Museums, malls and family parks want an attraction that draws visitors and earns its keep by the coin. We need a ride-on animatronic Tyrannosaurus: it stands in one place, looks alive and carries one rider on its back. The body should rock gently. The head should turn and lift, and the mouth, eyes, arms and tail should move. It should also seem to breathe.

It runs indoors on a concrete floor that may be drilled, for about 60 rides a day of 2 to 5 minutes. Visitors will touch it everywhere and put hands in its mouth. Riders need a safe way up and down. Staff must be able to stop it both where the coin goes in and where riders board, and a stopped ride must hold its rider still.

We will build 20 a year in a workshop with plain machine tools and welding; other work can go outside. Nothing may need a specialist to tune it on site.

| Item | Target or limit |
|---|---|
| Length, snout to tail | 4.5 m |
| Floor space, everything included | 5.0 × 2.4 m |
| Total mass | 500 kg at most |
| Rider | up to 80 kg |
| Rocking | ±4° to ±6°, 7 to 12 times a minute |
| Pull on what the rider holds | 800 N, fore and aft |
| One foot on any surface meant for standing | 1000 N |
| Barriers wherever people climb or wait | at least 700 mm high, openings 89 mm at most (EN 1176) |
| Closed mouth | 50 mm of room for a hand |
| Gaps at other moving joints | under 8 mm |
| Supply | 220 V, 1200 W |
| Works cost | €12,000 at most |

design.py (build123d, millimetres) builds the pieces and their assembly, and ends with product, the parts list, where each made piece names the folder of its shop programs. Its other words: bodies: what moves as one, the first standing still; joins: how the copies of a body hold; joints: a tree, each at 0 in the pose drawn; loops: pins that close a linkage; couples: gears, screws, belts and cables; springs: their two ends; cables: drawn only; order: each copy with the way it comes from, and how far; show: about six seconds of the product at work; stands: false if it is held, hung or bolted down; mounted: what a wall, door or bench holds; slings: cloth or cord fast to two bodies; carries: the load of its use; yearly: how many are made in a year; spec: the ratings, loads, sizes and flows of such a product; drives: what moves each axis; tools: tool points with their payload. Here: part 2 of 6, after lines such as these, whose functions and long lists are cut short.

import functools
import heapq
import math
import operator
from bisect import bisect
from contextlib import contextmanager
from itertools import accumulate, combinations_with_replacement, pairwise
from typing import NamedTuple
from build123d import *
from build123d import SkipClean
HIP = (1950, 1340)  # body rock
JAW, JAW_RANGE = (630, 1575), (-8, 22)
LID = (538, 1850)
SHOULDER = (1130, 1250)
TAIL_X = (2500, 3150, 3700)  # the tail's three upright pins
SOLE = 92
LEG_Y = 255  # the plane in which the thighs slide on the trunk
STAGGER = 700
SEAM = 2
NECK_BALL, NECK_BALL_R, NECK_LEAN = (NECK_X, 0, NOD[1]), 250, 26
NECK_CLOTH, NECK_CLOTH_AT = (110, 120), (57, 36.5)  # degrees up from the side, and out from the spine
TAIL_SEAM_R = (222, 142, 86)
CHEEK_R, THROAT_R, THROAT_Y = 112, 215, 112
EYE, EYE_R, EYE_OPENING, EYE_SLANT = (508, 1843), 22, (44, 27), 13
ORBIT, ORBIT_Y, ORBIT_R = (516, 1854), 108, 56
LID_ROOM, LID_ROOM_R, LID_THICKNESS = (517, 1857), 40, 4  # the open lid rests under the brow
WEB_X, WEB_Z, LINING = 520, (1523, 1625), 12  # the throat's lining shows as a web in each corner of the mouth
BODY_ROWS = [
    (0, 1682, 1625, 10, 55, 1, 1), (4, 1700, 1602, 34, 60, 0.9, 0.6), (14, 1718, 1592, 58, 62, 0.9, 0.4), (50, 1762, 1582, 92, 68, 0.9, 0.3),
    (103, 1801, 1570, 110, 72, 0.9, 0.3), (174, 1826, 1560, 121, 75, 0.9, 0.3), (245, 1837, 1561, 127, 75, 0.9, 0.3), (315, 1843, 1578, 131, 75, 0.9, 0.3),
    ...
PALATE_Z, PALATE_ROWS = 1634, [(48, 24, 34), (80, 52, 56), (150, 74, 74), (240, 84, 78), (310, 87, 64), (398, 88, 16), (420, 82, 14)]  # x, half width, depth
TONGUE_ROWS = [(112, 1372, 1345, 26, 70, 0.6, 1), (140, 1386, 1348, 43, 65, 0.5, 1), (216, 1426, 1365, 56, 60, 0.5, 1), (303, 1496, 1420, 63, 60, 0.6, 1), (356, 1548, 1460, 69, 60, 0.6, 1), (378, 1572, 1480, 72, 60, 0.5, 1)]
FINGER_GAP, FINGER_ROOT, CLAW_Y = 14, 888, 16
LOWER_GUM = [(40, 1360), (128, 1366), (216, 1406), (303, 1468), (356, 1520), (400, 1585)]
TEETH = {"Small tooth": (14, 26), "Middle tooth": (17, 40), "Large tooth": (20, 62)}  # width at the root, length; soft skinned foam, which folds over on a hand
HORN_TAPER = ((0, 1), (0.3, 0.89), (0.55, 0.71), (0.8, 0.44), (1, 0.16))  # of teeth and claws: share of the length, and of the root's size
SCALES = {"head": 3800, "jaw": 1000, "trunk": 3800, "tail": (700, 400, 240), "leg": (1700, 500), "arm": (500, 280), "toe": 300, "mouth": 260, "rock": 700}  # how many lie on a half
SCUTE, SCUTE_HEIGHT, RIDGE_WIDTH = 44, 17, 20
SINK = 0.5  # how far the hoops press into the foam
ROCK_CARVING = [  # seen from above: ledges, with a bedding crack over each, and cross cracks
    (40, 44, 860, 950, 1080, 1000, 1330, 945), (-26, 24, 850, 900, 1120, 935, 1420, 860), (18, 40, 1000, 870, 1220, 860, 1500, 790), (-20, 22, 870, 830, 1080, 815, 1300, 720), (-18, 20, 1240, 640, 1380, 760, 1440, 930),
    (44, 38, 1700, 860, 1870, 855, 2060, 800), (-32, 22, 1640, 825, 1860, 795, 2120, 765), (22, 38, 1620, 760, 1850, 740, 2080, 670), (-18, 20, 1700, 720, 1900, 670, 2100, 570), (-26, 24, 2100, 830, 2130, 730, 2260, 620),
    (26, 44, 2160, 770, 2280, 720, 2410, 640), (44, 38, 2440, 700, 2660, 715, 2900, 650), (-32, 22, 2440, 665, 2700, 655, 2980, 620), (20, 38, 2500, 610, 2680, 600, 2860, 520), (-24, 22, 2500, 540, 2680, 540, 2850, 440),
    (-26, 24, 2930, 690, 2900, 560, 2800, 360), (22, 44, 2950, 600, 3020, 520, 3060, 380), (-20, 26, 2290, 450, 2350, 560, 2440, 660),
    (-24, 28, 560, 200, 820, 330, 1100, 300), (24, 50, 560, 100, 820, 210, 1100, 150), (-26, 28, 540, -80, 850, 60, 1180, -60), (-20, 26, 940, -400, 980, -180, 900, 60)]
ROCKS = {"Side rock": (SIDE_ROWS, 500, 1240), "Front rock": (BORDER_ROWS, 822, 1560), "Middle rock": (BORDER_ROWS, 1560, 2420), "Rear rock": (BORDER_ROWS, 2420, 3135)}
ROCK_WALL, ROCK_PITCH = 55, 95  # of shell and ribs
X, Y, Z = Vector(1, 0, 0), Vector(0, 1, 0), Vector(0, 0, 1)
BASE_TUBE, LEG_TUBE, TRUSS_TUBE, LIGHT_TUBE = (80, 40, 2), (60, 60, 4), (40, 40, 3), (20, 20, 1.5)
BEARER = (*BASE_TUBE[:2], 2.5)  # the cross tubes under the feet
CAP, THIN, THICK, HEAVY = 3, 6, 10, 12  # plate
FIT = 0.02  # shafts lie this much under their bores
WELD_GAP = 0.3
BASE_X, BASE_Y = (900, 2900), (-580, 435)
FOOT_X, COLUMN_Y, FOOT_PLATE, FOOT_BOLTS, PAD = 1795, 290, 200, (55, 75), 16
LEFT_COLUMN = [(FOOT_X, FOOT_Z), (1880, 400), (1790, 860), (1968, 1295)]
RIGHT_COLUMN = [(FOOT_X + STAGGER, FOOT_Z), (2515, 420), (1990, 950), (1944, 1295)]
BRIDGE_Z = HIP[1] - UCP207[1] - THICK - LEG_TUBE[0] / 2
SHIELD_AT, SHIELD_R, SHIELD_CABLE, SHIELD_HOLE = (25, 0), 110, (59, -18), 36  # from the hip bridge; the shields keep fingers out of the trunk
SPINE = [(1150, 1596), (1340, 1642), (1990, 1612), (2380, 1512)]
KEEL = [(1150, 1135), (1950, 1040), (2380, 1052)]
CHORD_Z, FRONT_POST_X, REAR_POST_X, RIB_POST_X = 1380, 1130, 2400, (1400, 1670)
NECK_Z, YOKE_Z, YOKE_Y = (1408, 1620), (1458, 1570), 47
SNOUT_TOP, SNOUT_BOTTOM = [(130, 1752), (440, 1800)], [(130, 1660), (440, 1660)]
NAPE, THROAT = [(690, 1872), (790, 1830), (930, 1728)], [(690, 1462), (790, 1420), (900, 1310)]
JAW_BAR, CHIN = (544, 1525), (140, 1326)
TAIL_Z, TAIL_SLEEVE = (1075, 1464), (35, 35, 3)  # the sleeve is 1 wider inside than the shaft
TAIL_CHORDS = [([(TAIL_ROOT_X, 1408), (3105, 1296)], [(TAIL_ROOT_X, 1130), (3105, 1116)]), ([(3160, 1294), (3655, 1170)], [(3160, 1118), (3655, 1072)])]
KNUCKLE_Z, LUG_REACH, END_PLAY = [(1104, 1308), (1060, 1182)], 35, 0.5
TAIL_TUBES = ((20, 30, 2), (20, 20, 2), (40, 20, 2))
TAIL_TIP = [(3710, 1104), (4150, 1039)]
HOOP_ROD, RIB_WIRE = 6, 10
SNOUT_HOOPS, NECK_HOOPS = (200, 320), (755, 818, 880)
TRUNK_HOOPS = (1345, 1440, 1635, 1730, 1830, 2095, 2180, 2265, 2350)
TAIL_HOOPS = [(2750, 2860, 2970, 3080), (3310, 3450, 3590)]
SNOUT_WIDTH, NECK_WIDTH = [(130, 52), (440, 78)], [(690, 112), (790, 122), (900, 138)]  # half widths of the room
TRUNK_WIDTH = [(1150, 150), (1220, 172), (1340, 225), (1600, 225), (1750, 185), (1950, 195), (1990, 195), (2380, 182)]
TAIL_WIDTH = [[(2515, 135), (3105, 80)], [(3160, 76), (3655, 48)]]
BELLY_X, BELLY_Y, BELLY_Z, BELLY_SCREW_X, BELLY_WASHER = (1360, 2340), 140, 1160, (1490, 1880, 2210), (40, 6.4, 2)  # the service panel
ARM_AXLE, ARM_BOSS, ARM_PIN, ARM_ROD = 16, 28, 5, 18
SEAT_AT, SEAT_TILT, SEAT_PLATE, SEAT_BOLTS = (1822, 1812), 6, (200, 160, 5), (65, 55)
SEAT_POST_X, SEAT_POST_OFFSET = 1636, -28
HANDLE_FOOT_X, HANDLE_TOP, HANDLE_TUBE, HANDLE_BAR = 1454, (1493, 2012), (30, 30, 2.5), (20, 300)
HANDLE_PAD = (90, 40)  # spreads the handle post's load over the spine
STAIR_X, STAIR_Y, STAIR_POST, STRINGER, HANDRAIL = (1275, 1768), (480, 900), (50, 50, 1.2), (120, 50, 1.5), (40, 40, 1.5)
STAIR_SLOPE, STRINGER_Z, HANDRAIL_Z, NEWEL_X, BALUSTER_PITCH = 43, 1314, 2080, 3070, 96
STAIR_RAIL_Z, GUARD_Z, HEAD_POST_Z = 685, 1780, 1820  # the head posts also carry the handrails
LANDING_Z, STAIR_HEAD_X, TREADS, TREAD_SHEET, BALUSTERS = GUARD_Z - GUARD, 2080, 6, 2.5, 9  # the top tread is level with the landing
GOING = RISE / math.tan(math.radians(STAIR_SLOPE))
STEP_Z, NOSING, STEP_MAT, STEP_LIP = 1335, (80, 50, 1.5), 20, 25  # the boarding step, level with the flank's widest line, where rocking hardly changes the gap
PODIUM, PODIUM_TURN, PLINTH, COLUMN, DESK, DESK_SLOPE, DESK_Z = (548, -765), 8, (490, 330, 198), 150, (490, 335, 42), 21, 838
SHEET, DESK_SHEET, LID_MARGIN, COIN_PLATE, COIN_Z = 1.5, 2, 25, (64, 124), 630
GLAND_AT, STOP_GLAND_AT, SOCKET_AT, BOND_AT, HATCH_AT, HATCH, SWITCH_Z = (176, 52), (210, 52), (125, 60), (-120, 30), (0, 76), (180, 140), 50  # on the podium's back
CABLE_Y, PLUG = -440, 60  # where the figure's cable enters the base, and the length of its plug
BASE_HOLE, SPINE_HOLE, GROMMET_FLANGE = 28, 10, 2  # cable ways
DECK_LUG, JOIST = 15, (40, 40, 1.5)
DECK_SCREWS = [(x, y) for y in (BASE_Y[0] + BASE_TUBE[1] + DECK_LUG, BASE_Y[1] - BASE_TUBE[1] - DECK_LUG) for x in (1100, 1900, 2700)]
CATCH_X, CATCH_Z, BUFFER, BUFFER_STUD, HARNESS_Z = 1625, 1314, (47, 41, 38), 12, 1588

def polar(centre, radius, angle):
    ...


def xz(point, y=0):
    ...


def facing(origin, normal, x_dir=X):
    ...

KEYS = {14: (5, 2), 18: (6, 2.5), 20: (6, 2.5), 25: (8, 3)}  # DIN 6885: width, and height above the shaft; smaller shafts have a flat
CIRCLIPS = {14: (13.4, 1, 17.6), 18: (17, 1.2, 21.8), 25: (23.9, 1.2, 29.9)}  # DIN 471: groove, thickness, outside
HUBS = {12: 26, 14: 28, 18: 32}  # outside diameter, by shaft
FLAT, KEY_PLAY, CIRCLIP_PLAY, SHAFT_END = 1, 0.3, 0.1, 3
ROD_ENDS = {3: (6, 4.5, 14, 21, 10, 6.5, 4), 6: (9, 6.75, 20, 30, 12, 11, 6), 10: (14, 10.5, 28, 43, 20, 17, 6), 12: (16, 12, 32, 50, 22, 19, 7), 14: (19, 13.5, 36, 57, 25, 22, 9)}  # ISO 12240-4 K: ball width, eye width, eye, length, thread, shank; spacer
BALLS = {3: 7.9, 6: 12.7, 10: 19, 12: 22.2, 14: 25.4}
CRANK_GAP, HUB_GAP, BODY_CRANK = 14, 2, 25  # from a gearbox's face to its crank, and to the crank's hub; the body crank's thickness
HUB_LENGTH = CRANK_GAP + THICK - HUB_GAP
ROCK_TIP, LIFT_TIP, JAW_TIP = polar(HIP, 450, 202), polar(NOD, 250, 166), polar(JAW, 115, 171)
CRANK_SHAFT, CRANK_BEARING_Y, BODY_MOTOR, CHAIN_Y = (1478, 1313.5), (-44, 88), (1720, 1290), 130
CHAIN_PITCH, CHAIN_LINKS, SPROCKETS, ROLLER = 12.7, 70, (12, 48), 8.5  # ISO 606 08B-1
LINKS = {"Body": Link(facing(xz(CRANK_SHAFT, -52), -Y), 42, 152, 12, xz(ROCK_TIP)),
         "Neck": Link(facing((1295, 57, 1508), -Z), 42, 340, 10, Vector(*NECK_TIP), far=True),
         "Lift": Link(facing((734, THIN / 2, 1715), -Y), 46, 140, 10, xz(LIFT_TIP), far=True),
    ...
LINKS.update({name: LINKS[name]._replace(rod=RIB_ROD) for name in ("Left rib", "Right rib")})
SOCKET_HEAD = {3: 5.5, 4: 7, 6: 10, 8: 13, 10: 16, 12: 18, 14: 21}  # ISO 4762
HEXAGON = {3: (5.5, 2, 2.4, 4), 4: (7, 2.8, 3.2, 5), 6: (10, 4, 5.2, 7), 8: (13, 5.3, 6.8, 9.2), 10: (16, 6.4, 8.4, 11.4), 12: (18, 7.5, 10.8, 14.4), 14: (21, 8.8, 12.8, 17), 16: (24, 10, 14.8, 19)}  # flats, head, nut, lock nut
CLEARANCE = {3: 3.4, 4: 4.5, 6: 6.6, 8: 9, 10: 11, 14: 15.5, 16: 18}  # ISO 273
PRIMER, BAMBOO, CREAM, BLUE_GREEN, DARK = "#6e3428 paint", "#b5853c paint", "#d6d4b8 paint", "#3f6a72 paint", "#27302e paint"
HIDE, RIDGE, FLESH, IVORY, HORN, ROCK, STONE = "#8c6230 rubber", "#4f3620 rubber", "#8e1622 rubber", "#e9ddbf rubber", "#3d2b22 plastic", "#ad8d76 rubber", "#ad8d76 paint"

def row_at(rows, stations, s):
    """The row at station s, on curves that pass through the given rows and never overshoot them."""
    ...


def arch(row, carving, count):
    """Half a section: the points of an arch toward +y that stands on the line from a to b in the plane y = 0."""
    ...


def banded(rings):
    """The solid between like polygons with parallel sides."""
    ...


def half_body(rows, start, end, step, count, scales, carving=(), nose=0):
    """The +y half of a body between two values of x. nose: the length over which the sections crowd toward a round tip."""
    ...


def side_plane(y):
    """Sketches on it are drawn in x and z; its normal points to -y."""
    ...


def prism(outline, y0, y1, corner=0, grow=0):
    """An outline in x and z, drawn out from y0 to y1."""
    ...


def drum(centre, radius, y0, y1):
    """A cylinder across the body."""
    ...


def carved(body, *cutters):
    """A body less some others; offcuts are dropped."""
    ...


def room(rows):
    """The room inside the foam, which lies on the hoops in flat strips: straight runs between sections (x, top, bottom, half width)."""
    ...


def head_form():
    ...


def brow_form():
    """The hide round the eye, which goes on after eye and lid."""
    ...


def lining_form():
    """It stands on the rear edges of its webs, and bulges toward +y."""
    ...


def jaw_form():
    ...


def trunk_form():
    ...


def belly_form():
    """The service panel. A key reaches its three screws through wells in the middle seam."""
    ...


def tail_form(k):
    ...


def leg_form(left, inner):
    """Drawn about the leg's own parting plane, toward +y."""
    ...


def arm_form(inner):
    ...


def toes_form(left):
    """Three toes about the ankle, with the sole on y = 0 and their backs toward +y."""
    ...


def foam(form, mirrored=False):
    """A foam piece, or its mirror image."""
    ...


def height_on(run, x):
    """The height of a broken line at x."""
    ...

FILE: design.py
def face_of(run, x, offset):
    """A point at x on the upper or lower face of a run of tubes, and that face's normal."""
    normal = Vector(height_on(run, x) - height_on(run, x + 1), 0, 1)
    return Vector(x, 0, height_on(run, x) + offset * normal.length), normal.normalized()


def hoop_radius(half, height):
    return min(half - 32 if half > 170 else half - 22, height / 2 - 8)


def cage(top, bottom, width, x):
    """The section that the hoops give between two chords: x, top, bottom, half width."""
    return x, height_on(top, x) + 5, height_on(bottom, x) - 5, height_on(width, x)


def caged(rows, chord):
    """The room round a cage, and the grooves for its chords."""
    rise = chord[0] / 2 - 3
    return [room(rows), prism([(r[0], r[1] + rise) for r in rows] + [(r[0], r[2] - 7) for r in rows[::-1]], -10, chord[1] / 2 + 1)]


def head_hollows():
    snout = [cage(SNOUT_TOP, SNOUT_BOTTOM, SNOUT_WIDTH, x) for x in (105, 470)]
    neck = [(445, 1815, 1630, 78), (520, 1868, 1520, 92), (600, 1882, 1440, 96), *(cage(NAPE, THROAT, NECK_WIDTH, x) for x in (690, 790, 900)), (1000, 1700, 1305, 150), (1100, 1610, 1305, 164), (1220, 1610, 1305, 164)]
    with BuildPart() as palate:
        with BuildSketch(Plane.XY.offset(1560)):
            Polygon(*((x, -half - SEAM) for x, half, _ in PALATE_ROWS), *((x, half + SEAM) for x, half, _ in PALATE_ROWS[::-1]), align=None)
        extrude(amount=PALATE_Z - 1560)
    with BuildPart() as nape:  # only what the spine sweeps, so that the ball laps far into its socket
        with BuildSketch(Plane.YZ.offset(990)):
            Polygon((-10, 1520), (116, 1520), (102, 1648), (88, 1674), (-10, 1674), align=None)
        extrude(amount=NECK_BALL_R)
    return [*caged(snout, LIGHT_TUBE), *caged(neck, LIGHT_TUBE), nape.part, palate.part, prism([(385, 1650), (385, 1500), (500, 1402), (560, 1428), (680, 1465), (680, 1650)], -10, 72), prism(rectangle(JAW[0] - THROAT_R, WEB_X, *WEB_Z), -10, THROAT_Y + 1), drum(LID, 5, -10, ORBIT_Y + 1)]


def jaw_hollows():
    a, b = complex(*JAW_BAR), complex(*CHIN)
    way = (b - a) / abs(b - a)
    corners = [p + 1j * way * side * LIGHT_TUBE[0] / 2 for p, side in ((a, 1), (b + 4 * way, 1), (b + 4 * way, -1), (a, -1))]
    return [drum(JAW, THROAT_R, -10, THROAT_Y + SEAM), prism([(p.real, p.imag) for p in corners], -10, 38)]


@functools.cache
def trunk_hollows():
    bridge = (HIP[0] + 15, BRIDGE_Z + 8)
    slit = prism(rectangle(bridge[0] - SEAM, bridge[0] + SEAM, 800, bridge[1]), -10, 400)  # behind the thigh; it is spread over the hip bridge, and then sealed
    rows = [(1020, 1600, 1215, 140), (1100, 1610, 1128, 150), *(cage(SPINE, KEEL, TRUNK_WIDTH, x) for x, _ in TRUNK_WIDTH), (2580, 1484, 1050, 140), (2750, 1415, 1078, 122)]
    return [*caged(rows, TRUSS_TUBE), drum(bridge, 72, -10, 400), slit, drum(SHOULDER, 14, -10, 400), HANDLE_SEAT * Box(HANDLE_PAD[0] + 4, HANDLE_PAD[1] + 6, 4 * THIN),
            *(sleeve_of(MEMBERS[name], 0.5) for name in ("Seat post", "Handle post"))]


def tail_hollows(k):
    if k == 2:
        return [sleeve_of(MEMBERS["Tail tip tube"], 0)]
    rows = [cage(*TAIL_CHORDS[k], TAIL_WIDTH[k], x) for x in (TAIL_X[k], TAIL_HOOPS[k][-1] + 5)]
    low, high = KNUCKLE_Z[k]
    half = rows[-1][3]
    return caged([*rows, (TAIL_X[k + 1] - 40, high + 12, low - 12, half), (TAIL_X[k + 1] + 15, high + 10, low - 12, half), (TAIL_X[k + 1] + TAIL_SEAM_R[k + 1] + 5, high - 22, low - 2, half - 6)], TAIL_TUBES[k])


def leg_hollows(left):
    """A channel for the column and the cable behind it, and a pocket in the thigh."""
    column = LEFT_COLUMN if left else RIGHT_COLUMN
    with BuildPart() as channel:
        with BuildSketch(side_plane(-10)):
            for a, b in zip(column, column[1:]):
                with Locations(Location(((a[0] + b[0]) / 2, (a[1] + b[1]) / 2), math.degrees(math.atan2(b[1] - a[1], b[0] - a[0])))), Locations((0, -14 * left)):
                    SlotCenterToCenter(math.dist(a, b), LEG_TUBE[0] + 2 + 28 * left)
            with Locations(column[0]):
                Polygon((-100, 0), (82, 0), (82, 80), (0, 150), (-20, 150), align=None)
        extrude(amount=COLUMN_Y + LEG_TUBE[1] / 2 - LEG_Y + 10, dir=(0, 1, 0))
    return [channel.part, drum((HIP[0] + SHIELD_AT[0], BRIDGE_Z), SHIELD_R + 5, -10, 90)]


ARM_BONE = [polar(SHOULDER, ARM_BOSS / 2, -104), polar(SHOULDER, 132, -104), (910, 1161)]


def arm_hollows(inner):
    with BuildPart() as groove:
        with BuildSketch(side_plane(-10)):
            for a, b in zip(ARM_BONE, ARM_BONE[1:]):
                SlotCenterPoint(((a[0] + b[0]) / 2, (a[1] + b[1]) / 2), b, ARM_ROD + 10)
        extrude(amount=10 + ARM_ROD / 2 - SINK, dir=(0, 1, 0))
    with BuildPart() as fingers:  # each half ends in one of the two fingers
        with BuildSketch():
            Polygon((780, -10), (FINGER_ROOT + 12, -10), (FINGER_ROOT - 6, FINGER_GAP / 2 - 3), (780, FINGER_GAP / 2 + 1), align=None)
        extrude(amount=1400)
    return [groove.part, fingers.part, drum(SHOULDER, ARM_BOSS / 2 + SINK, -10, 60 if inner else 24)]


# ---------------------------------------------------------------- Tubes
class Member(NamedTuple):
    """A tube from a to b, whose depth lies along across; an end is cut square, or to the face with the given normal."""
    section: tuple
    a: Vector
    b: Vector
    cut_a: Vector = None
    cut_b: Vector = None
    across: Vector = -Y
    holes: tuple = ()  # through its depth: distance from a, diameter
    finish: str = PRIMER
    edge_holes: tuple = ()  # through its width

    @property
    def plane(self):
        return facing(self.a, self.across, self.b - self.a)


def mitred(names, section, points, y=0, first=None, last=None):
    """A run of tubes through points, mitred to each other."""
    points = [xz(p, y) for p in points]
    ways = [(b - a).normalized() for a, b in zip(points, points[1:])]
    cuts = [first, *(u + v for u, v in zip(ways, ways[1:])), last]
    return {name: Member(section, points[k], points[k + 1], cuts[k], cuts[k + 1]) for k, name in enumerate(names)}


def strut(foot_x, top_x):
    """From the truss's lower chord to its spine."""
    top, normal = face_of(SPINE, top_x, -TRUSS_TUBE[0] / 2)
    return Member(TRUSS_TUBE, Vector(foot_x, 0, CHORD_Z + TRUSS_TUBE[0] / 2), top, Z, normal)


def joist(x0, x1, y):
    """Under the decks, on the cross tubes."""
    return Member(JOIST, *(Vector(x, y, BASE_TUBE[0] - JOIST[0] / 2) for x in (x0, x1)))


def stair_line(z):
    """A line that falls with the stair from the landing's posts."""
    return [(start := (STAIR_X[1] + STAIR_POST[0] / 2, z)), polar(start, z / math.sin(math.radians(STAIR_SLOPE)), -STAIR_SLOPE)]


def stair_run(z, end_x=None):
    """That line from the head posts down."""
    line = stair_line(z)
    return [xz((x, height_on(line, x))) for x in (STAIR_HEAD_X + STAIR_POST[0] / 2, end_x or line[1][0])]


def baluster(section, x):
    (foot, normal), (top, _) = face_of(stair_line(STRINGER_Z), x, STRINGER[0] / 2), face_of(stair_line(HANDRAIL_Z), x, -HANDRAIL[0] / 2)
    return Member(section, foot + Y * STAIR_Y[1], top + Y * STAIR_Y[1], normal, normal, finish=BAMBOO)


SEAT_PLACE, PODIUM_PLACE = Pos(xz(SEAT_AT)) * Rot(0, SEAT_TILT, 0), Pos(*PODIUM) * Rot(0, 0, PODIUM_TURN)
BELLY_SEATS = [facing(at - normal * HEAVY, -normal, Y).location for at, normal in (face_of(KEEL, x, -LIGHT_TUBE[0] / 2) for x in BELLY_SCREW_X)]
JAW_WAY = (xz(CHIN) - xz(JAW_BAR)).normalized()
JAW_CHEEK_Y = 42
JOIST_X, PAD_CLEAR = (BASE_X[0] + BASE_TUBE[1], BASE_X[1] - BASE_TUBE[1]), FOOT_PLATE / 2 + 18
ROCK_LEVER, ROCK_LUG = LEG_TUBE, 20
ROCK_LUG_Y = LINKS["Body"].face.origin.Y - CRANK_GAP - BODY_CRANK + ROCK_LUG
ROCK_LEVER_Y = ROCK_LUG_Y + ROCK_LEVER[1] / 2
STAIR_SPAN = (STAIR_X[1] - STAIR_X[0] - STAIR_POST[0], STAIR_Y[1] - STAIR_Y[0] - STAIR_POST[0])
HEAD_SPAN, HEAD_FOOT_Z = STAIR_HEAD_X - STAIR_X[1] - STAIR_POST[0], LANDING_Z - 150
TOP_NOSE_X = height_on([p[::-1] for p in stair_line(STRINGER_Z)[::-1]], LANDING_Z) + GOING / 2
SEAT_FOOT, HANDLE_FOOT = face_of(SPINE, SEAT_POST_X, TRUSS_TUBE[0] / 2), face_of(SPINE, HANDLE_FOOT_X, TRUSS_TUBE[0] / 2 + THIN)
HANDLE_SEAT = facing(HANDLE_FOOT[0] - HANDLE_FOOT[1] * THIN, HANDLE_FOOT[1], Y.cross(HANDLE_FOOT[1])).location
HANDLE_LENGTH = (xz(HANDLE_TOP) - HANDLE_FOOT[0]).length
MEMBERS = {
    "Base rail": Member(BASE_TUBE, X * BASE_X[0], X * BASE_X[1]),
    "Base cross tube": (CROSS_TUBE := Member(BASE_TUBE, Y * (BASE_Y[0] + BASE_TUBE[1]), Y * (BASE_Y[1] - BASE_TUBE[1]), across=X))._replace(section=BEARER),
    "Base end tube": CROSS_TUBE._replace(holes=((CABLE_Y - CROSS_TUBE.a.Y, BASE_HOLE),)),
    "Middle joist": joist(*JOIST_X, 50), "Front joist": joist(JOIST_X[0], FOOT_X - PAD_CLEAR, -COLUMN_Y),
    "Rear joist": joist(FOOT_X + PAD_CLEAR, JOIST_X[1], -COLUMN_Y), "Heel joist": joist(FOOT_X + STAGGER + PAD_CLEAR, JOIST_X[1], COLUMN_Y),
    **mitred(("Left foot tube", "Left shin tube", "Left thigh tube"), LEG_TUBE, LEFT_COLUMN, -COLUMN_Y, Z),
    **mitred(("Right foot tube", "Right shin tube", "Right thigh tube"), LEG_TUBE, RIGHT_COLUMN, COLUMN_Y, Z),
    "Hip bridge": Member(LEG_TUBE, Vector(HIP[0], LEG_TUBE[1] / 2 - COLUMN_Y, BRIDGE_Z), Vector(HIP[0], COLUMN_Y - LEG_TUBE[1] / 2, BRIDGE_Z), across=Z),
    "Rock lever": Member(ROCK_LEVER, Vector(HIP[0] - LEG_TUBE[0] / 2, ROCK_LEVER_Y, BRIDGE_Z), Vector(ROCK_TIP[0] + 30, ROCK_LEVER_Y, ROCK_TIP[1] + 14), X),
    **mitred(("Front spine tube", "Middle spine tube", "Rear spine tube"), TRUSS_TUBE, SPINE, 0, X, X),
    "Lower chord": Member(TRUSS_TUBE, Vector(SPINE[0][0], 0, CHORD_Z), Vector(SPINE[-1][0], 0, CHORD_Z)),
    "Front post": Member(TRUSS_TUBE, Vector(FRONT_POST_X, 0, 1123), Vector(FRONT_POST_X, 0, NECK_Z[1]), holes=((SHOULDER[1] - 1123, ARM_BOSS + WELD_GAP),)),
    "Rear post": Member(TRUSS_TUBE, Vector(REAR_POST_X, 0, 1041), Vector(REAR_POST_X, 0, 1533)),
    "Chest post": strut(RIB_POST_X[0], RIB_POST_X[0]), "Waist post": strut(RIB_POST_X[1], RIB_POST_X[1]), "Hip post": strut(HIP[0], HIP[0]),
    "Front brace": strut(HIP[0] - 55, 1725), "Rear brace": strut(HIP[0] + 62, 2190),
    "Tail motor hanger": Member(TRUSS_TUBE, Vector(2130, 0, LINKS["Tail"].face.origin.Z), Vector(2130, 0, CHORD_Z - TRUSS_TUBE[0] / 2)),
    "Catch post": Member(TRUSS_TUBE, *(Vector(CATCH_X, -TRUSS_TUBE[1], z) for z in (CATCH_Z, CHORD_Z + 12))),
    "Seat post": Member((40, 40, 4), SEAT_FOOT[0], (SEAT_PLACE * Pos(SEAT_POST_OFFSET, 0, 0)).position, SEAT_FOOT[1], Plane(SEAT_PLACE).z_dir, finish=DARK),
    "Handle post": Member(HANDLE_TUBE, HANDLE_FOOT[0], xz(HANDLE_TOP), HANDLE_FOOT[1], holes=((HANDLE_LENGTH - 20, HANDLE_BAR[0] + WELD_GAP),), finish=BLUE_GREEN),
    **mitred(("Front keel tube", "Rear keel tube"), LIGHT_TUBE, KEEL, 0, X, X),
    **mitred(("Snout tube",), LIGHT_TUBE, SNOUT_TOP, 0, X, X), **mitred(("Palate tube",), LIGHT_TUBE, SNOUT_BOTTOM, 0, X, X),
    "Nose tube": Member(LIGHT_TUBE, xz(SNOUT_BOTTOM[0]) - (10, 0, 10), xz(SNOUT_TOP[0]) + (-10, 0, 10)),
    **mitred(("Crown tube", "Nape tube"), LIGHT_TUBE, NAPE), **mitred(("Upper throat tube", "Lower throat tube"), LIGHT_TUBE, THROAT),
    "Jaw cross tube": Member(LIGHT_TUBE, xz(JAW_BAR, -JAW_CHEEK_Y), xz(JAW_BAR, JAW_CHEEK_Y), across=JAW_WAY),
    "Jaw tube": Member(LIGHT_TUBE, xz(JAW_BAR, 28) + JAW_WAY * (LIGHT_TUBE[0] / 2), xz(CHIN, 10.1), JAW_WAY, across=JAW_WAY.cross(Y)),
    "Tail root sleeve": Member(TAIL_SLEEVE, Vector(TAIL_X[0], 0, TAIL_Z[0] + 42), Vector(TAIL_X[0], 0, TAIL_Z[1] - 42)),
    **mitred(("Tail root upper tube",), TAIL_TUBES[0], TAIL_CHORDS[0][0], 0, X, X), **mitred(("Tail root lower tube",), TAIL_TUBES[0], TAIL_CHORDS[0][1], 0, X, X),
    **mitred(("Tail middle upper tube",), TAIL_TUBES[1], TAIL_CHORDS[1][0], 0, X, X), **mitred(("Tail middle lower tube",), TAIL_TUBES[1], TAIL_CHORDS[1][1], 0, X, X),
    **{name: Member(TAIL_TUBES[k], *(Vector(TAIL_X[k + 1] - LUG_REACH, 0, z) for z in KNUCKLE_Z[k])) for k, name in enumerate(("Tail root end post", "Tail middle end post"))},
    **mitred(("Tail tip tube",), TAIL_TUBES[2], TAIL_TIP, 0, X),
    "Tall stair post": Member(STAIR_POST, Z * THIN, Z * GUARD_Z, finish=BAMBOO),
    "Tall head post": Member(STAIR_POST, Z * HEAD_FOOT_Z, Z * HEAD_POST_Z, finish=BAMBOO),
    "Head rail": Member(STAIR_POST, Vector(), X * HEAD_SPAN, finish=BAMBOO),
    "Guard bar": Member(LIGHT_TUBE, Z * (LANDING_Z + STAIR_POST[0]), Z * (GUARD_Z - STAIR_POST[0]), finish=BAMBOO),
    "Long stair rail": Member(STAIR_POST, Vector(), X * STAIR_SPAN[0], finish=BAMBOO),
    "Landing nosing": Member(NOSING, Vector(), X * STAIR_SPAN[0], across=Z, finish=BAMBOO),
    "Short stair rail": Member(STAIR_POST, Vector(), Y * STAIR_SPAN[1], across=Z, finish=BAMBOO),
    "Stringer": Member(STRINGER, *stair_run(STRINGER_Z), X, Z, finish=BAMBOO),
    "Handrail": Member(HANDRAIL, *(end + Y * STAIR_Y[1] for end in stair_run(HANDRAIL_Z, NEWEL_X + 36)), X, X, finish=BAMBOO),
    "Plinth stiffener": Member(LIGHT_TUBE, Y * (2 * SHEET - PLINTH[1] / 2), Y * (PLINTH[1] / 2 - 2 * SHEET), across=Z, finish=CREAM),
    "Newel": baluster(HANDRAIL, NEWEL_X), "Baluster": baluster(LIGHT_TUBE, NEWEL_X - BALUSTER_PITCH - 12)}
MEMBERS["Middle spine tube"] = MEMBERS["Middle spine tube"]._replace(edge_holes=((SEAT_POST_X - SPINE[1][0], SPINE_HOLE),))  # for the seat switch's lead


def sawn(member):
    """A length of rectangular tube along X."""
    (width, depth, wall), length, plane = member.section, (member.b - member.a).length, member.plane
    lean_a, lean_b = (-cut.dot(plane.y_dir) / cut.dot(plane.x_dir) if cut else 0 for cut in (member.cut_a, member.cut_b))
    holes = [Bore((x, 0, depth / 2), d, "drilled", -Z, depth) for x, d in member.holes] + [Bore((x, width / 2, 0), d, "drilled", -Y, width) for x, d in member.edge_holes]
    with BuildPart() as part:
        with BuildSketch(Plane.YZ.offset(-2 * width)):
            RectangleRounded(width, depth, 2 * wall)
            RectangleRounded(width - 2 * wall, depth - 2 * wall, wall, mode=Mode.SUBTRACT)
        extrude(amount=length + 4 * width)
        split(bisect_by=Plane((0, 0, 0), z_dir=(1, -lean_a, 0)))
        split(bisect_by=Plane((length, 0, 0), z_dir=(-1, lean_b, 0)))
        for hole in holes:
            add(hole_shape(hole), mode=Mode.SUBTRACT)
    part.part.drawing = dict(section=member.section, length=length, leans=(lean_a, lean_b), holes=holes)
    return part.part


def sleeve_of(member, gap):
    """The room that a tube takes in the foam."""
    with BuildPart() as part:
        with Locations(member.plane.location * Pos(-25, 0, 0)):
            Box((member.b - member.a).length + 26, member.section[0] + 2 * gap, member.section[1] + 2 * gap, align=(Align.MIN, Align.CENTER, Align.CENTER))
    return part.part


# ---------------------------------------------------------------- Plates, folded sheet, turned pieces and rod
class Bore(NamedTuple):
    """A hole; kind is cut, drilled, reamed or tapped. Without along it goes through a plate."""
    at: tuple
    d: float
    kind: str = "cut"
    along: tuple = None
    depth: float = 0


def hole_shape(hole):
    return Solid.make_cylinder(hole.d / 2, hole.depth, Plane(hole.at, z_dir=hole.along))


def rectangle(x0, x1, y0, y1):
    return [(x0, y0), (x1, y0), (x1, y1), (x0, y1)]


def corners(x, y):
    return rectangle(-x, x, -y, y)


def about(origin, *points):
    return [(p[0] - origin[0], p[1] - origin[1]) for p in points]


def plate(thickness, outline=None, corner=0, arms=(), holes=(), windows=(), keyway=None):
    """A flat piece: an outline with rounded corners, round-ended arms (from, to, width), holes, windows, and a keyway toward -X in the bore at its origin."""
    with BuildPart() as part:
        with BuildSketch() as flat:
            if outline:
                with BuildLine():
                    FilletPolyline(*outline, radius=corner, close=True) if corner else Polyline(*outline, close=True)
                make_face()
            for a, b, width in arms:
                SlotCenterPoint(((a[0] + b[0]) / 2, (a[1] + b[1]) / 2), b, width)
            for window, radius in windows:
                with BuildLine():
                    FilletPolyline(*window, radius=radius, close=True)
                make_face(mode=Mode.SUBTRACT)
        extrude(amount=thickness, dir=(0, 0, 1))
        if holes:
            add([hole_shape(h if h.along else Bore((*h.at, 0), h.d, h.kind, Z, thickness)) for h in holes], mode=Mode.SUBTRACT)
        if keyway:
            Box(keyway / 2 + KEYS[keyway][1] + KEY_PLAY, KEYS[keyway][0], thickness, align=(Align.MAX, Align.CENTER, Align.MIN), mode=Mode.SUBTRACT)
    part.part.drawing = dict(thickness=thickness, flat=flat.sketch, holes=holes, keyway=keyway)
    return part.part


def tray(length, width, sides, thickness=SHEET, holes=(), windows=(), side_holes=(), side_windows=(), side_slope=0):
    """Sheet with flanges folded up. sides: outside height by direction (0 is +X, 90 is +Y). side_holes: direction, Bore at (along the side, height).
    side_windows: direction, outline, corner radius. side_slope cuts the flanges' +X ends at a slant."""
    bend = 2 * thickness
    x1, y1, x0, y0 = (sign * (size / 2 - bend * (way in sides)) for way, size, sign in ((0, length, 1), (90, width, 1), (180, length, -1), (270, width, -1)))
    floor, flanges = plate(thickness, rectangle(x0, x1, y0, y1), holes=holes, windows=windows), []
    with BuildPart() as part:
        add(floor)
        for way, height in sides.items():
            reach, left, right = {0: (x1, y0, y1), 90: (y1, -x1, -x0), 180: (-x0, -y1, -y0), 270: (-y0, x0, x1)}[way]
            slant = height * math.tan(math.radians(side_slope))
            outline = [(left, bend), (right, bend), (right + slant * (way == 270), height), (left - slant * (way == 90), height)]
            own, openings = [h for side, h in side_holes if side == way], [w for side, *w in side_windows if side == way]
            out = Vector(*polar((0, 0), 1, way))
            with BuildSketch(facing(out * reach + Z.cross(out) * right + Z * bend, out.cross(Z), out)):
                Circle(bend)
                Circle(thickness, mode=Mode.SUBTRACT)
                Rectangle(bend, bend, align=(Align.MIN, Align.MAX), mode=Mode.INTERSECT)
            extrude(amount=right - left)
            add(facing(out * (reach + thickness), out, Z.cross(out)).location * plate(thickness, outline, holes=own, windows=openings))
            flanges.append((way, reach, outline, own, openings))
    part.part.drawing = dict(floor.drawing, flanges=flanges)
    return part.part


def turned(steps, bores=(), taps=(), holes=(), keyways=(), keyway=None, grooves=(), edge=0.5, reamed=True):
    """A round piece along Z. steps and bores: diameter, length. taps: thread and depth at both ends. keyways, toward -X: from, to; keyway: one in a bore of that size. grooves: diameter, width, from."""
    length = sum(step[1] for step in steps)

    def stepped(rows, way):
        ends = [0, *accumulate(row[1] for row in rows)]
        line = [(row[0] / 2, z) for k, row in enumerate(rows) for z in ends[k:k + 2]]
        return [(line[0][0] - way * edge, 0), (line[0][0], edge), *line[1:-1], (line[-1][0], length - edge), (line[-1][0] - way * edge, length)]

    outside, inside = stepped(steps, 1), stepped(bores, -1) if bores else [(0, 0), (0, length)]
    with BuildPart() as part:
        with BuildSketch(Plane.XZ):
            Polygon(*outside, *inside[::-1], align=None)
        revolve(axis=Axis.Z)
        for hole in [*holes, *(Bore((0, 0, z), taps[0], "tapped", way, taps[1]) for z, way in ((0, Z), (length, -Z)) if taps)]:
            add(blind_thread(hole) if hole.kind == "tapped" and abs(Vector(hole.along).Z) else hole_shape(hole), mode=Mode.SUBTRACT)
        for start, end in keyways:
            width, proud = KEYS[round(steps[0][0])]
            with BuildSketch(facing((proud + 1 - round(steps[0][0]) / 2, 0, (start + end) / 2), -X, Z)):
                SlotOverall(end - start, width - FIT)  # P9
            extrude(amount=width, mode=Mode.SUBTRACT)
        if keyway:
            Box(drive_face(keyway) + KEY_PLAY, KEYS[keyway][0], length, align=(Align.MAX, Align.CENTER, Align.MIN), mode=Mode.SUBTRACT)
        for groove in grooves:
            add(ring(2 * groove[0], *groove), mode=Mode.SUBTRACT)
    part.part.drawing = dict(outside=outside, inside=inside if bores else None, taps=taps, holes=holes, keyways=keyways, keyway=keyway, thickness=length, grooves=grooves, reamed=reamed)
    return part.part


PITCH = {3: 0.5, 4: 0.7, 5: 0.8, 6: 1, 8: 1.25, 10: 1.5, 12: 1.75, 14: 2, 16: 2}


def blind_thread(hole):
    """A blind tapped hole, with the tap drill's run-out and point."""
    core, floor = (hole.d - PITCH[hole.d]) / 2, hole.depth + 3 * PITCH[hole.d]
    with BuildPart() as part:
        with BuildSketch(Plane.XZ):
            Polygon((0, 0), (hole.d / 2, 0), (hole.d / 2, hole.depth), (core, hole.depth), (core, floor), (0, floor + 0.6 * core), align=None)
        revolve(axis=Axis.Z)
    return Plane(hole.at, z_dir=hole.along).location * part.part


def bent(d, moves):
    """Rod that starts along X and bends toward Y: a number feeds it, a pair (angle, radius) bends it."""
    with BuildPart() as part:
        here = Location()
        with BuildLine():
            for move in moves:
                start = here.position
                if isinstance(move, tuple):
                    angle, radius = move
                    middle, here = (here * Pos(0, radius) * Rot(0, 0, turn) * Pos(0, -radius) for turn in (angle / 2, angle))
                    ThreePointArc(start, middle.position, here.position)
                else:
                    here = here * Pos(move, 0)
                    Line(start, here.position)
        with BuildSketch(Plane.YZ):
            Circle(d / 2)
        sweep()
    part.part.drawing = dict(d=d, moves=moves)
    return part.part


# Half hoops: the cage's section, and the half widths of its upper and lower chord
CAGES = [("Snout", SNOUT_TOP, SNOUT_BOTTOM, SNOUT_WIDTH, LIGHT_TUBE, LIGHT_TUBE, SNOUT_HOOPS), ("Neck", NAPE, THROAT, NECK_WIDTH, LIGHT_TUBE, LIGHT_TUBE, NECK_HOOPS),
         ("Trunk", SPINE, KEEL, TRUNK_WIDTH, TRUSS_TUBE, LIGHT_TUBE, TRUNK_HOOPS),
         *((name, *TAIL_CHORDS[k], TAIL_WIDTH[k], TAIL_TUBES[k], TAIL_TUBES[k], TAIL_HOOPS[k]) for k, name in enumerate(("Tail root", "Tail middle")))]
HOOPS = {f"{name} hoop {chr(65 + k)}": (cage(top, bottom, width, x), upper[1] / 2, lower[1] / 2) for name, top, bottom, width, upper, lower, stations in CAGES for k, x in enumerate(stations)}


def half_hoop(section, upper, lower):
    _, top, bottom, half = section
    corner = hoop_radius(half, top - bottom)
    radius = corner + SINK - HOOP_ROD / 2
    return bent(HOOP_ROD, [half - corner - lower, (90, radius), top - bottom - 2 * corner, (90, radius), half - corner - upper])


# ---------------------------------------------------------------- Standard parts and bought units
BELOW, ABOVE = (Align.CENTER, Align.CENTER, Align.MAX), (Align.CENTER, Align.CENTER, Align.MIN)


def screw(standard, d, length):
    with BuildPart() as part:
        Cylinder(d / 2, length, align=BELOW)
        if standard == "ISO4017":
            with BuildSketch():
                RegularPolygon(HEXAGON[d][0] / 2, 6, major_radius=False)
            extrude(amount=HEXAGON[d][1])
        else:
            top = {"ISO4762": d, "ISO7380": 0.55 * d, "TAPPING": 0.7 * d, "ISO4026": 0}[standard]
            if standard == "ISO4762":
                Cylinder(SOCKET_HEAD[d] / 2, top, align=ABOVE)
            if standard in ("ISO7380", "TAPPING"):
                Cone(0.9 * d, 0.5 * d, top, align=ABOVE)
            with BuildSketch(Plane.XY.offset(top)):
                RegularPolygon(0.4 * d if top == d else 0.26 * d, 6, major_radius=False)
            extrude(amount=-0.45 * d, mode=Mode.SUBTRACT)
    return part.part


def nut(standard, d):
    flats, _, height, overall = HEXAGON[d]
    with BuildPart() as part:
        with BuildSketch():
            RegularPolygon(flats / 2, 6, major_radius=False)
        extrude(amount=d / 2 if standard == "ISO4035" else height)
        if standard == "ISO10511":
            Cylinder(0.46 * flats, overall, align=ABOVE)
        Hole(d / 2)
    return part.part


def ring(outside, bore, length, start=0):
    with BuildPart() as part:
        with BuildSketch(Plane.XY.offset(start)):
            Circle(outside / 2)
            Circle(bore / 2, mode=Mode.SUBTRACT)
        extrude(amount=length)
    return part.part


def thread(d, start, end, male=False, pitch=None):
    return {"male": male, "d": d, "pitch": pitch or PITCH[d], "from": list(start), "to": list(end)}


def rod_end(d):
    """The housing of a female rod end: eye about Z, shank along X."""
    _, width, eye, length, depth, shank, _ = ROD_ENDS[d]
    with BuildPart() as part:
        Cylinder(eye / 2, width)
        Box(length - depth, 0.6 * shank, 0.7 * width, align=(Align.MIN, Align.CENTER, Align.CENTER))
        with BuildSketch(Plane.YZ.offset(length)):
            Circle(shank / 2)
        extrude(amount=-depth - 2)
        Sphere(BALLS[d] / 2 + 0.03, mode=Mode.SUBTRACT)
        add(hole_shape(Bore((length, 0, 0), d, "tapped", -X, depth)), mode=Mode.SUBTRACT)
    return part.part


def rod_end_ball(d):
    with BuildPart() as part:
        Sphere(BALLS[d] / 2)
        Cylinder(BALLS[d], ROD_ENDS[d][0], mode=Mode.INTERSECT)
        Hole(d / 2 + FIT)
    return part.part


def rod_start(d):
    """From a rod end's eye to the end of the rod that is screwed into it."""
    return ROD_ENDS[d][3] - ROD_ENDS[d][4] + 2


def rod_end_thread(d):
    return [thread(d, X * ROD_ENDS[d][3], X * (ROD_ENDS[d][3] - ROD_ENDS[d][4]))]


def spacer_sleeve(d):
    return turned([(round(1.7 * d + 0.4), ROD_ENDS[d][6])], [(d + 0.2, ROD_ENDS[d][6])], edge=0.3, reamed=False)


def link_rod(d, centres):
    rod = bent(d, [centres - 2 * rod_start(d)])
    rod.drawing["thread"] = ROD_ENDS[d][4] + d
    return rod


def bolt_circle(motor, turn=0):
    return [polar((0, 0), motor.circle / 2, turn + (360 * k + 180) / motor.screws) for k in range(motor.screws)]


def gearmotor_case(motor, from_behind=False):
    """A worm gearmotor: output along Z from its face at z = 0, motor along X, home contact under the cover at the back."""
    (can, length), axis_z = motor.can, -max(motor.depth, motor.can[0] + 4) / 2
    if from_behind:
        axis_z = -motor.depth - axis_z
    with BuildPart() as part:
        Cylinder(motor.wheel, motor.depth, align=BELOW)
        if not from_behind:
            with Locations((0, 0, -motor.depth)):
                Cone(0.7 * motor.wheel, 0.85 * motor.wheel, 5, align=BELOW)
        with BuildSketch(Plane((0, motor.worm, axis_z))):
            Polygon((-motor.wheel, 0), (motor.wheel + length, 0), (motor.wheel + length, 0.2 * can), (motor.wheel + length - 6, 0.2 * can), (motor.wheel + length - 9, can / 2 - 1),
                    (motor.wheel + 8, can / 2 - 1), (motor.wheel + 8, can / 2), (motor.wheel + 1, can / 2), (motor.wheel + 1, 0.2 * can), (-motor.wheel, 0.2 * can), align=None)
        revolve(axis=Axis((0, motor.worm, axis_z), X))
        with Locations(motor_socket(motor)):  # keyed socket for the motor's and the home contact's leads
            Box(16, 14, 12, align=(Align.CENTER, Align.MIN, Align.CENTER))
        Cylinder(motor.shaft / 2 + 2.05, motor.depth / 2, align=BELOW, mode=Mode.SUBTRACT)
        for hole in motor_threads(motor, from_behind):
            add(hole_shape(Bore(hole["from"], motor.screw, "tapped", Z if from_behind else -Z, 2 * motor.screw)), mode=Mode.SUBTRACT)
    return part.part


def motor_socket(motor):
    return Vector(0, -motor.wheel - 8, -0.6 * motor.depth)


def motor_threads(motor, from_behind=False):
    z0, z1 = (-motor.depth, 2 * motor.screw - motor.depth) if from_behind else (0, -2 * motor.screw)
    return [thread(motor.screw, (*p, z0), (*p, z1)) for p in bolt_circle(motor)]


def gearmotor_output(motor, collar=CRANK_GAP, seat=THICK, grooved=False):
    """The output shaft, with its key or flat toward -X, and a groove for a circlip beyond the seat."""
    with BuildPart() as part:
        if grooved:
            groove, thickness, outside = CIRCLIPS[motor.shaft]
            with Locations((0, 0, collar + seat)):
                Cylinder((motor.shaft - FIT) / 2, SHAFT_END, align=ABOVE)
                add(ring(outside, groove, thickness + CIRCLIP_PLAY), mode=Mode.SUBTRACT)
        with Locations((0, 0, collar)):
            Cylinder(motor.shaft / 2 + 2, collar + motor.depth / 2 - 0.1, align=BELOW)
            Cylinder((motor.shaft - FIT) / 2, seat, align=ABOVE)
            if motor.shaft in KEYS:
                Box(drive_face(motor.shaft), KEYS[motor.shaft][0] - FIT, seat, align=(Align.MAX, Align.CENTER, Align.MIN))
            else:
                with Locations((-drive_face(motor.shaft), 0)):
                    Box(FLAT, motor.shaft, seat, align=(Align.MAX, Align.CENTER, Align.MIN), mode=Mode.SUBTRACT)
    return part.part


def drive_face(shaft):
    """From a shaft's axis to the key or flat on which the set screw bears."""
    return shaft / 2 + (KEYS[shaft][1] if shaft in KEYS else -FLAT)


def crank_thickness(size):
    return {3: THIN, 12: BODY_CRANK}.get(size, THICK)


def set_screw_for(shaft):
    return (3, 5) if shaft < 10 else (5, 8)


def has_hub(shaft):
    """A keyed gearmotor's crank is welded on a hub."""
    return shaft in KEYS and shaft in HUBS


def keyed_hub(shaft):
    return turned([(HUBS[shaft], HUB_LENGTH)], [(shaft, HUB_LENGTH)], keyway=shaft)


def circlip(shaft):
    groove, thickness, outside = CIRCLIPS[shaft]
    with BuildPart() as part:
        add(ring(outside, groove, thickness))
        Box(outside, 3, thickness, align=(Align.MIN, Align.CENTER, Align.MIN), mode=Mode.SUBTRACT)  # without its ears
    return part.part


def crank_hub(shaft):
    return HUBS[shaft] + 16 if has_hub(shaft) else shaft + (12 if shaft < 10 else 22)


def crank_nose(link, shaft):
    """From the shaft to the centre of the crank's rounded end."""
    return link.crank - (crank_hub(shaft) - 3 * link.size) / 2 + 1

def crank(link, shaft):
    thickness, hub, (grub, _) = crank_thickness(link.size), crank_hub(shaft), set_screw_for(shaft)
    arms, pin = [((0, 0), (crank_nose(link, shaft), 0), hub)], Bore((link.crank, 0), link.size, "tapped")
    if has_hub(shaft):
        return plate(thickness, arms=arms, holes=[Bore((0, 0), HUBS[shaft] + WELD_GAP), pin])
    holes = [Bore((0, 0), shaft, "reamed"), pin, Bore((-hub / 2, 0, thickness / 2), grub, "tapped", X, hub / 2)]
    return plate(thickness, arms=arms, holes=holes, keyway=shaft if shaft in KEYS else None)


def motor_holes(motor, centre, turn):
    return [Bore(centre, HUBS.get(motor.shaft, motor.shaft + 6) + 2), *(Bore((centre[0] + x, centre[1] + y), CLEARANCE[motor.screw], "drilled") for x, y in bolt_circle(motor, turn))]


def pillow_block(unit):
    """Its shaft runs along Z, and its foot looks toward -Y."""
    bore, height, length, spacing, width, foot, hole, _ = unit
    with BuildPart() as part:
        with BuildSketch():
            Circle(height - 1)
            Polygon((-spacing / 2 + 14, foot - height), (spacing / 2 - 14, foot - height), (height - 4, 0), (4 - height, 0), align=None)
        extrude(amount=0.32 * width, both=True)
        with BuildSketch(Plane.XZ.offset(height)):
            RectangleRounded(length, width, 10)
            with GridLocations(spacing, 1, 2, 1):
                Circle(hole / 2, mode=Mode.SUBTRACT)
        extrude(amount=-foot)
        Cylinder(bore / 2 + 6.05, width, mode=Mode.SUBTRACT)
    return part.part


def insert_ring(unit):
    """The wide inner ring of a mounted bearing, with a set screw in its long end."""
    bore, width = unit[0], unit[7]
    with BuildPart() as part:
        add(ring(bore + 12, bore, width, -0.41 * width))
        add(hole_shape(Bore(grub_seat(unit), 6, "tapped", -X, 8)), mode=Mode.SUBTRACT)
    return part.part


def grub_seat(unit):
    return Vector(unit[0] / 2 + 6, 0, 0.59 * unit[7] - 4)


def pitch_radius(teeth):
    return CHAIN_PITCH / 2 / math.sin(math.pi / teeth)


@functools.cache
def chain_rollers():
    """The rollers' places about the crank shaft, at even steps round both sprockets."""
    small, large = map(pitch_radius, SPROCKETS)
    span = complex(*about(CRANK_SHAFT, BODY_MOTOR)[0])
    wrap = math.acos((large - small) / abs(span))
    arc = lambda centre, radius, start, end: [centre + radius * span / abs(span) * complex(math.cos(t), math.sin(t)) for t in (start + (end - start) * k / 200 for k in range(201))]
    path = arc(span, small, -wrap, wrap) + arc(0, large, wrap, 2 * math.pi - wrap)
    path.append(path[0])
    run = [0, *accumulate(abs(b - a) for a, b in zip(path, path[1:]))]
    spots = [(bisect(run, s := run[-1] * k / CHAIN_LINKS) - 1, s) for k in range(CHAIN_LINKS)]
    return [path[i] + (path[i + 1] - path[i]) * (s - run[i]) / (run[i + 1] - run[i]) for i, s in spots]


def sprocket(teeth, bore, roller):
    """Its hub points along Z; roller is the place of one roller on it."""
    radius = pitch_radius(teeth)
    with BuildPart() as part:
        with BuildSketch():
            Circle(radius + 2.5)
            with PolarLocations(radius, teeth, math.degrees(math.atan2(-roller.imag, roller.real))):
                Polygon((-ROLLER / 2, -2.4), (-1.5, -4.9), (3, -6), (3, 6), (-1.5, 4.9), (-ROLLER / 2, 2.4), align=None, mode=Mode.SUBTRACT)
        extrude(amount=3.5, both=True)
        Cylinder(bore / 2 + (7 if teeth < 20 else 11), 20, align=ABOVE)
        Hole(bore / 2)
        Box(drive_face(bore) + KEY_PLAY, KEYS[bore][0], 60, align=(Align.MAX, Align.CENTER, Align.CENTER), mode=Mode.SUBTRACT)
        add(hole_shape(Bore((0, 0, 14), 5, "tapped", -X, 30)), mode=Mode.SUBTRACT)
    return part.part


UNIT_FOOT = 4


def unit_with_feet(length, width, height):
    """A cased electrical unit with a screw lug at each end."""
    with BuildPart() as part:
        Box(length, width, height, align=ABOVE)
        chamfer(part.edges().group_by(Axis.Z)[-1], 2)
        Box(length + 32, 20, UNIT_FOOT, align=ABOVE)
        with GridLocations(length + 20, 1, 2, 1):
            Hole(CLEARANCE[4] / 2)
    return part.part


def horn(width, depth, length, hook):
    """A tooth or claw on an oval root at z = 0, curving toward +X. It has facets like the hide"""
    oval = [(u * width / 2, v * depth / 2) for u, v in (polar((0, 0), 1, turn) for turn in range(0, 360, 24))]
    return banded([[(hook * t * t + size * u, size * v, length * t) for u, v in oval] for t, size in HORN_TAPER])


def tooth(width, length):
    return horn(width, 0.72 * width, length, 0.16 * length)


def lens(radius, height):
    with BuildPart() as part:
        with BuildSketch(Plane.XZ):
            with BuildLine():
                Polyline((2, height), (0, height), (0, 0), (radius, 0), (radius, 1.5))
                TangentArc((2, height), (radius, 1.5), tangent=(1, 0))
            make_face()
        revolve(axis=Axis.Z)
    return part.part


def back_height(x):
    return row_at(BODY_ROWS, [r[0] for r in BODY_ROWS], x)[1]


def ridge(start, end):
    """A row of scutes that follows the back; they shrink toward snout and tail."""
    size = lambda x: height_on([(0, 0.55), (450, 0.6), (700, 1), (2800, 1), (4500, 0.4)], x)
    count = round((end - start) / SCUTE / size((start + end) / 2))
    pitch = (end - start) / count
    crest = [(x := start + (k + t) * pitch, back_height(x) + max(high * SCUTE_HEIGHT * size(x), 5)) for k in range(count) for t, high in ((0, 0), (0.14, 0.9), (0.74, 1), (0.86, 0))]
    foot = [(x := end - k * pitch / 2, back_height(x) - RIDGE_SINK) for k in range(2 * count + 1)]
    return plate(ridge_width(start), about((start, back_height(start)), *crest, (end, back_height(end) + 5), *foot))


RIDGE_SINK = 2
RIDGES = {"Snout ridge": (130, 400), "Neck ridge": (560, 1052), "Shoulder ridge": (1086, 1441), "Saddle ridge": (1481, 1636), "Hip ridge": (1716, 2716),
          "Tail root ridge": (2728, 3288), "Tail middle ridge": (3298, 3782), "Tail tip ridge": (3792, 4300)}


def ridge_width(start):
    return RIDGE_WIDTH if 500 < start < 3000 else RIDGE_WIDTH / 2


def rock_pocket(rows, x):
    """The slot between two ribs; it narrows upward."""
    _, near, far, height, *rest = row_at(rows, [r[0] for r in rows], x)
    outline = [(-z, y - 5) for _, y, z in arch((x, near - ROCK_WALL, x, far + ROCK_WALL, height - ROCK_WALL + 5, *rest), (), 8)]
    return banded([[(x + way * ((ROCK_PITCH - ROCK_WALL) / 2 - z / 50), y, z) for y, z in outline] for way in (-1, 1)])


@functools.cache
def rock_form(name):
    """Close ribs stand on the floor, so that it bears being stepped and sat on. Neighbours meet on upright joints; the base frame and the cable pass underneath."""
    rows, start, end = ROCKS[name]
    body = half_body(rows, start, end, 18, 56, SCALES["rock"], ROCK_CARVING).rotate(Axis.X, 90)
    frame = prism(rectangle(BASE_X[0] - 1, BASE_X[1] + 1, -10, SOLE), BASE_Y[0] - 1, BASE_Y[1] + 1)
    socket, gland = ((PODIUM_PLACE * Pos(at[0], PLINTH[1] / 2 + PLUG)).position.X for at in (SOCKET_AT, GLAND_AT))
    duct = prism(rectangle(socket - 30, BASE_X[0], -10, SOCKET_AT[1] + 14), CABLE_Y - 70, CABLE_Y + 20)
    cord = prism(rectangle(gland - 16, gland + STOP_GLAND_AT[0] - GLAND_AT[0] + 10, -10, 15), CABLE_Y, 600)
    heads = [hole_shape(Bore((*p, SOLE - 1), 14, "cut", Z, 6)) for p in DECK_SCREWS]
    return body, [], [frame, duct, cord, *heads, *(rock_pocket(rows, x) for x in range(start + 80, end - 70, ROCK_PITCH))]


# ---------------------------------------------------------------- The pieces
PIECES = {}


def made(name, material, finish, **more):
    """Enters a piece that the shop makes."""
    PIECES[name] = dict(folder=name.lower().replace(" ", "_").replace("-", "_"), material=material, finish=finish, **more)
    return functools.cache


def bought(name, what, **more):
    """Enters a standard part or a bought unit."""
    PIECES[name] = dict(bought=what, **more)
    return functools.cache


@made("Left head", "foam", HIDE)
def make_left_head():
    return foam(head_form(), mirrored=True)


@made("Right head", "foam", HIDE)
def make_right_head():
    return foam(head_form())


@made("Left jaw", "foam", HIDE)
def make_left_jaw():
    return foam(jaw_form(), mirrored=True)


@made("Right jaw", "foam", HIDE)
def make_right_jaw():
    return foam(jaw_form())


@made("Left trunk", "foam", HIDE)
def make_left_trunk():
    return foam(trunk_form(), mirrored=True)


@made("Right trunk", "foam", HIDE)
def make_right_trunk():
    return foam(trunk_form())


@made("Left brow", "foam", HIDE)
def make_left_brow():
    return foam(brow_form(), mirrored=True)


@made("Right brow", "foam", HIDE)
def make_right_brow():
    return foam(brow_form())


@made("Left belly", "foam", HIDE)
def make_left_belly():
    return foam(belly_form(), mirrored=True)


@made("Right belly", "foam", HIDE)
def make_right_belly():
    return foam(belly_form())


@made("Left tail root", "foam", HIDE)
def make_left_tail_root():
    return foam(tail_form(0), mirrored=True)


@made("Right tail root", "foam", HIDE)
def make_right_tail_root():
    return foam(tail_form(0))


@made("Left tail middle", "foam", HIDE)
def make_left_tail_middle():
    return foam(tail_form(1), mirrored=True)


@made("Right tail middle", "foam", HIDE)
def make_right_tail_middle():
    return foam(tail_form(1))


@made("Left tail tip", "foam", HIDE)
def make_left_tail_tip():
    return foam(tail_form(2), mirrored=True)


@made("Right tail tip", "foam", HIDE)
def make_right_tail_tip():
    return foam(tail_form(2))


@made("Left outer leg", "foam", HIDE)
def make_left_outer_leg():
    return foam(leg_form(left=True, inner=False), mirrored=True)


@made("Left outer arm", "foam", HIDE)
def make_left_outer_arm():
    return foam(arm_form(inner=False), mirrored=True)


@made("Left inner leg", "foam", HIDE)
def make_left_inner_leg():
    return foam(leg_form(left=True, inner=True))


@made("Left inner arm", "foam", HIDE)
def make_left_inner_arm():
    return foam(arm_form(inner=True))


@made("Right outer leg", "foam", HIDE)
def make_right_outer_leg():
    return foam(leg_form(left=False, inner=False))


@made("Right outer arm", "foam", HIDE)
def make_right_outer_arm():
    return foam(arm_form(inner=False))


@made("Right inner leg", "foam", HIDE)
def make_right_inner_leg():
    return foam(leg_form(left=False, inner=True), mirrored=True)


@made("Right inner arm", "foam", HIDE)
def make_right_inner_arm():
    return foam(arm_form(inner=True), mirrored=True)


@made("Snout ridge", "foam", RIDGE)
def make_snout_ridge():
    return ridge(*RIDGES["Snout ridge"])


@made("Neck ridge", "foam", RIDGE)
def make_neck_ridge():
    return ridge(*RIDGES["Neck ridge"])


@made("Shoulder ridge", "foam", RIDGE)
def make_shoulder_ridge():
    return ridge(*RIDGES["Shoulder ridge"])


@made("Saddle ridge", "foam", RIDGE)
def make_saddle_ridge():
    return ridge(*RIDGES["Saddle ridge"])


@made("Hip ridge", "foam", RIDGE)
def make_hip_ridge():
    return ridge(*RIDGES["Hip ridge"])


@made("Tail root ridge", "foam", RIDGE)
def make_tail_root_ridge():
    return ridge(*RIDGES["Tail root ridge"])


@made("Tail middle ridge", "foam", RIDGE)
def make_tail_middle_ridge():
    return ridge(*RIDGES["Tail middle ridge"])


@made("Tail tip ridge", "foam", RIDGE)
def make_tail_tip_ridge():
    return ridge(*RIDGES["Tail tip ridge"])


@made("Side rock", "foam", ROCK)
def make_side_rock():
    return foam(rock_form("Side rock"))


@made("Front rock", "foam", ROCK)
def make_front_rock():
    return foam(rock_form("Front rock"))


@made("Middle rock", "foam", ROCK)
def make_middle_rock():
    return foam(rock_form("Middle rock"))


@made("Rear rock", "foam", ROCK)
def make_rear_rock():
    return foam(rock_form("Rear rock"))


# Mouth, eyes and claws
@made("Palate", "foam", FLESH)
def make_palate():
    rows = [(x, half, -half, depth, 50, 0.45, 0.45) for x, half, depth in PALATE_ROWS]
    return half_body(rows, rows[0][0], rows[-1][0], 12, 56, SCALES["mouth"])


@made("Throat lining", "foam", "#c2492c rubber")
def make_throat_lining():
    return foam(lining_form())


@made("Neck cloth", "fabric", HIDE)
def make_neck_cloth():
    """Elastane knit that stretches to twice its length. Glued to the ball's rim and deep in the socket, it covers the corner that opens when the head is both turned and lowered."""
    with BuildPart() as part:
        Sphere(NECK_BALL_R, rotation=(90, 0, 0))
        Sphere(NECK_BALL_R - SEAM, rotation=(90, 0, 0), mode=Mode.SUBTRACT)
        Box(*NECK_CLOTH, NECK_BALL_R + 1, align=(Align.CENTER, Align.CENTER, Align.MIN), mode=Mode.INTERSECT)
    return part.part


@functools.cache
def tongue_half():
    return carved(half_body(TONGUE_ROWS, TONGUE_ROWS[0][0], TONGUE_ROWS[-1][0], 10, 20, SCALES["mouth"]), prism([*LOWER_GUM, (440, 1644), (440, 1250), (40, 1250)], -10, 100))


@made("Tongue", "foam", FLESH)
def make_tongue():
    with BuildPart() as part:
        add(tongue_half())
        mirror(about=Plane.XZ)
    return part.part


@made("Eye", "resin", "#c9962e plastic")
def make_eye():
    with BuildPart() as part:
        add(lens(EYE_R, 10))
        with BuildSketch(Plane.XY.offset(6)):  # pupil
            Circle(5)
        extrude(amount=5, mode=Mode.SUBTRACT)
    return part.part


@made("Eyelid", "resin", "#6d4a26 plastic")
def make_eyelid():
    reach = math.dist(LID, EYE)
    with BuildPart() as part:
        with BuildSketch():
            SlotCenterPoint((reach / 2, 0), (0, 0), 12)
            with Locations((reach, 0)):
                SlotOverall(EYE_OPENING[0] + 2, EYE_OPENING[1] + 4)
        extrude(amount=LID_THICKNESS)
        Hole(3.05)
    return part.part


@made("Hand claw", "resin", HORN)
def make_hand_claw():
    return horn(22, 16, 30, 16)


@made("Toe claw", "resin", HORN)
def make_toe_claw():
    return horn(50, 42, 82, 16)


@made("Left toes", "foam", HIDE)
def make_left_toes():
    return foam(toes_form(left=True))


@made("Right toes", "foam", HIDE)
def make_right_toes():
    return foam(toes_form(left=False))


@made("Small tooth", "foam", IVORY)
def make_small_tooth():
    return tooth(*TEETH["Small tooth"])


@made("Middle tooth", "foam", IVORY)
def make_middle_tooth():
    return tooth(*TEETH["Middle tooth"])
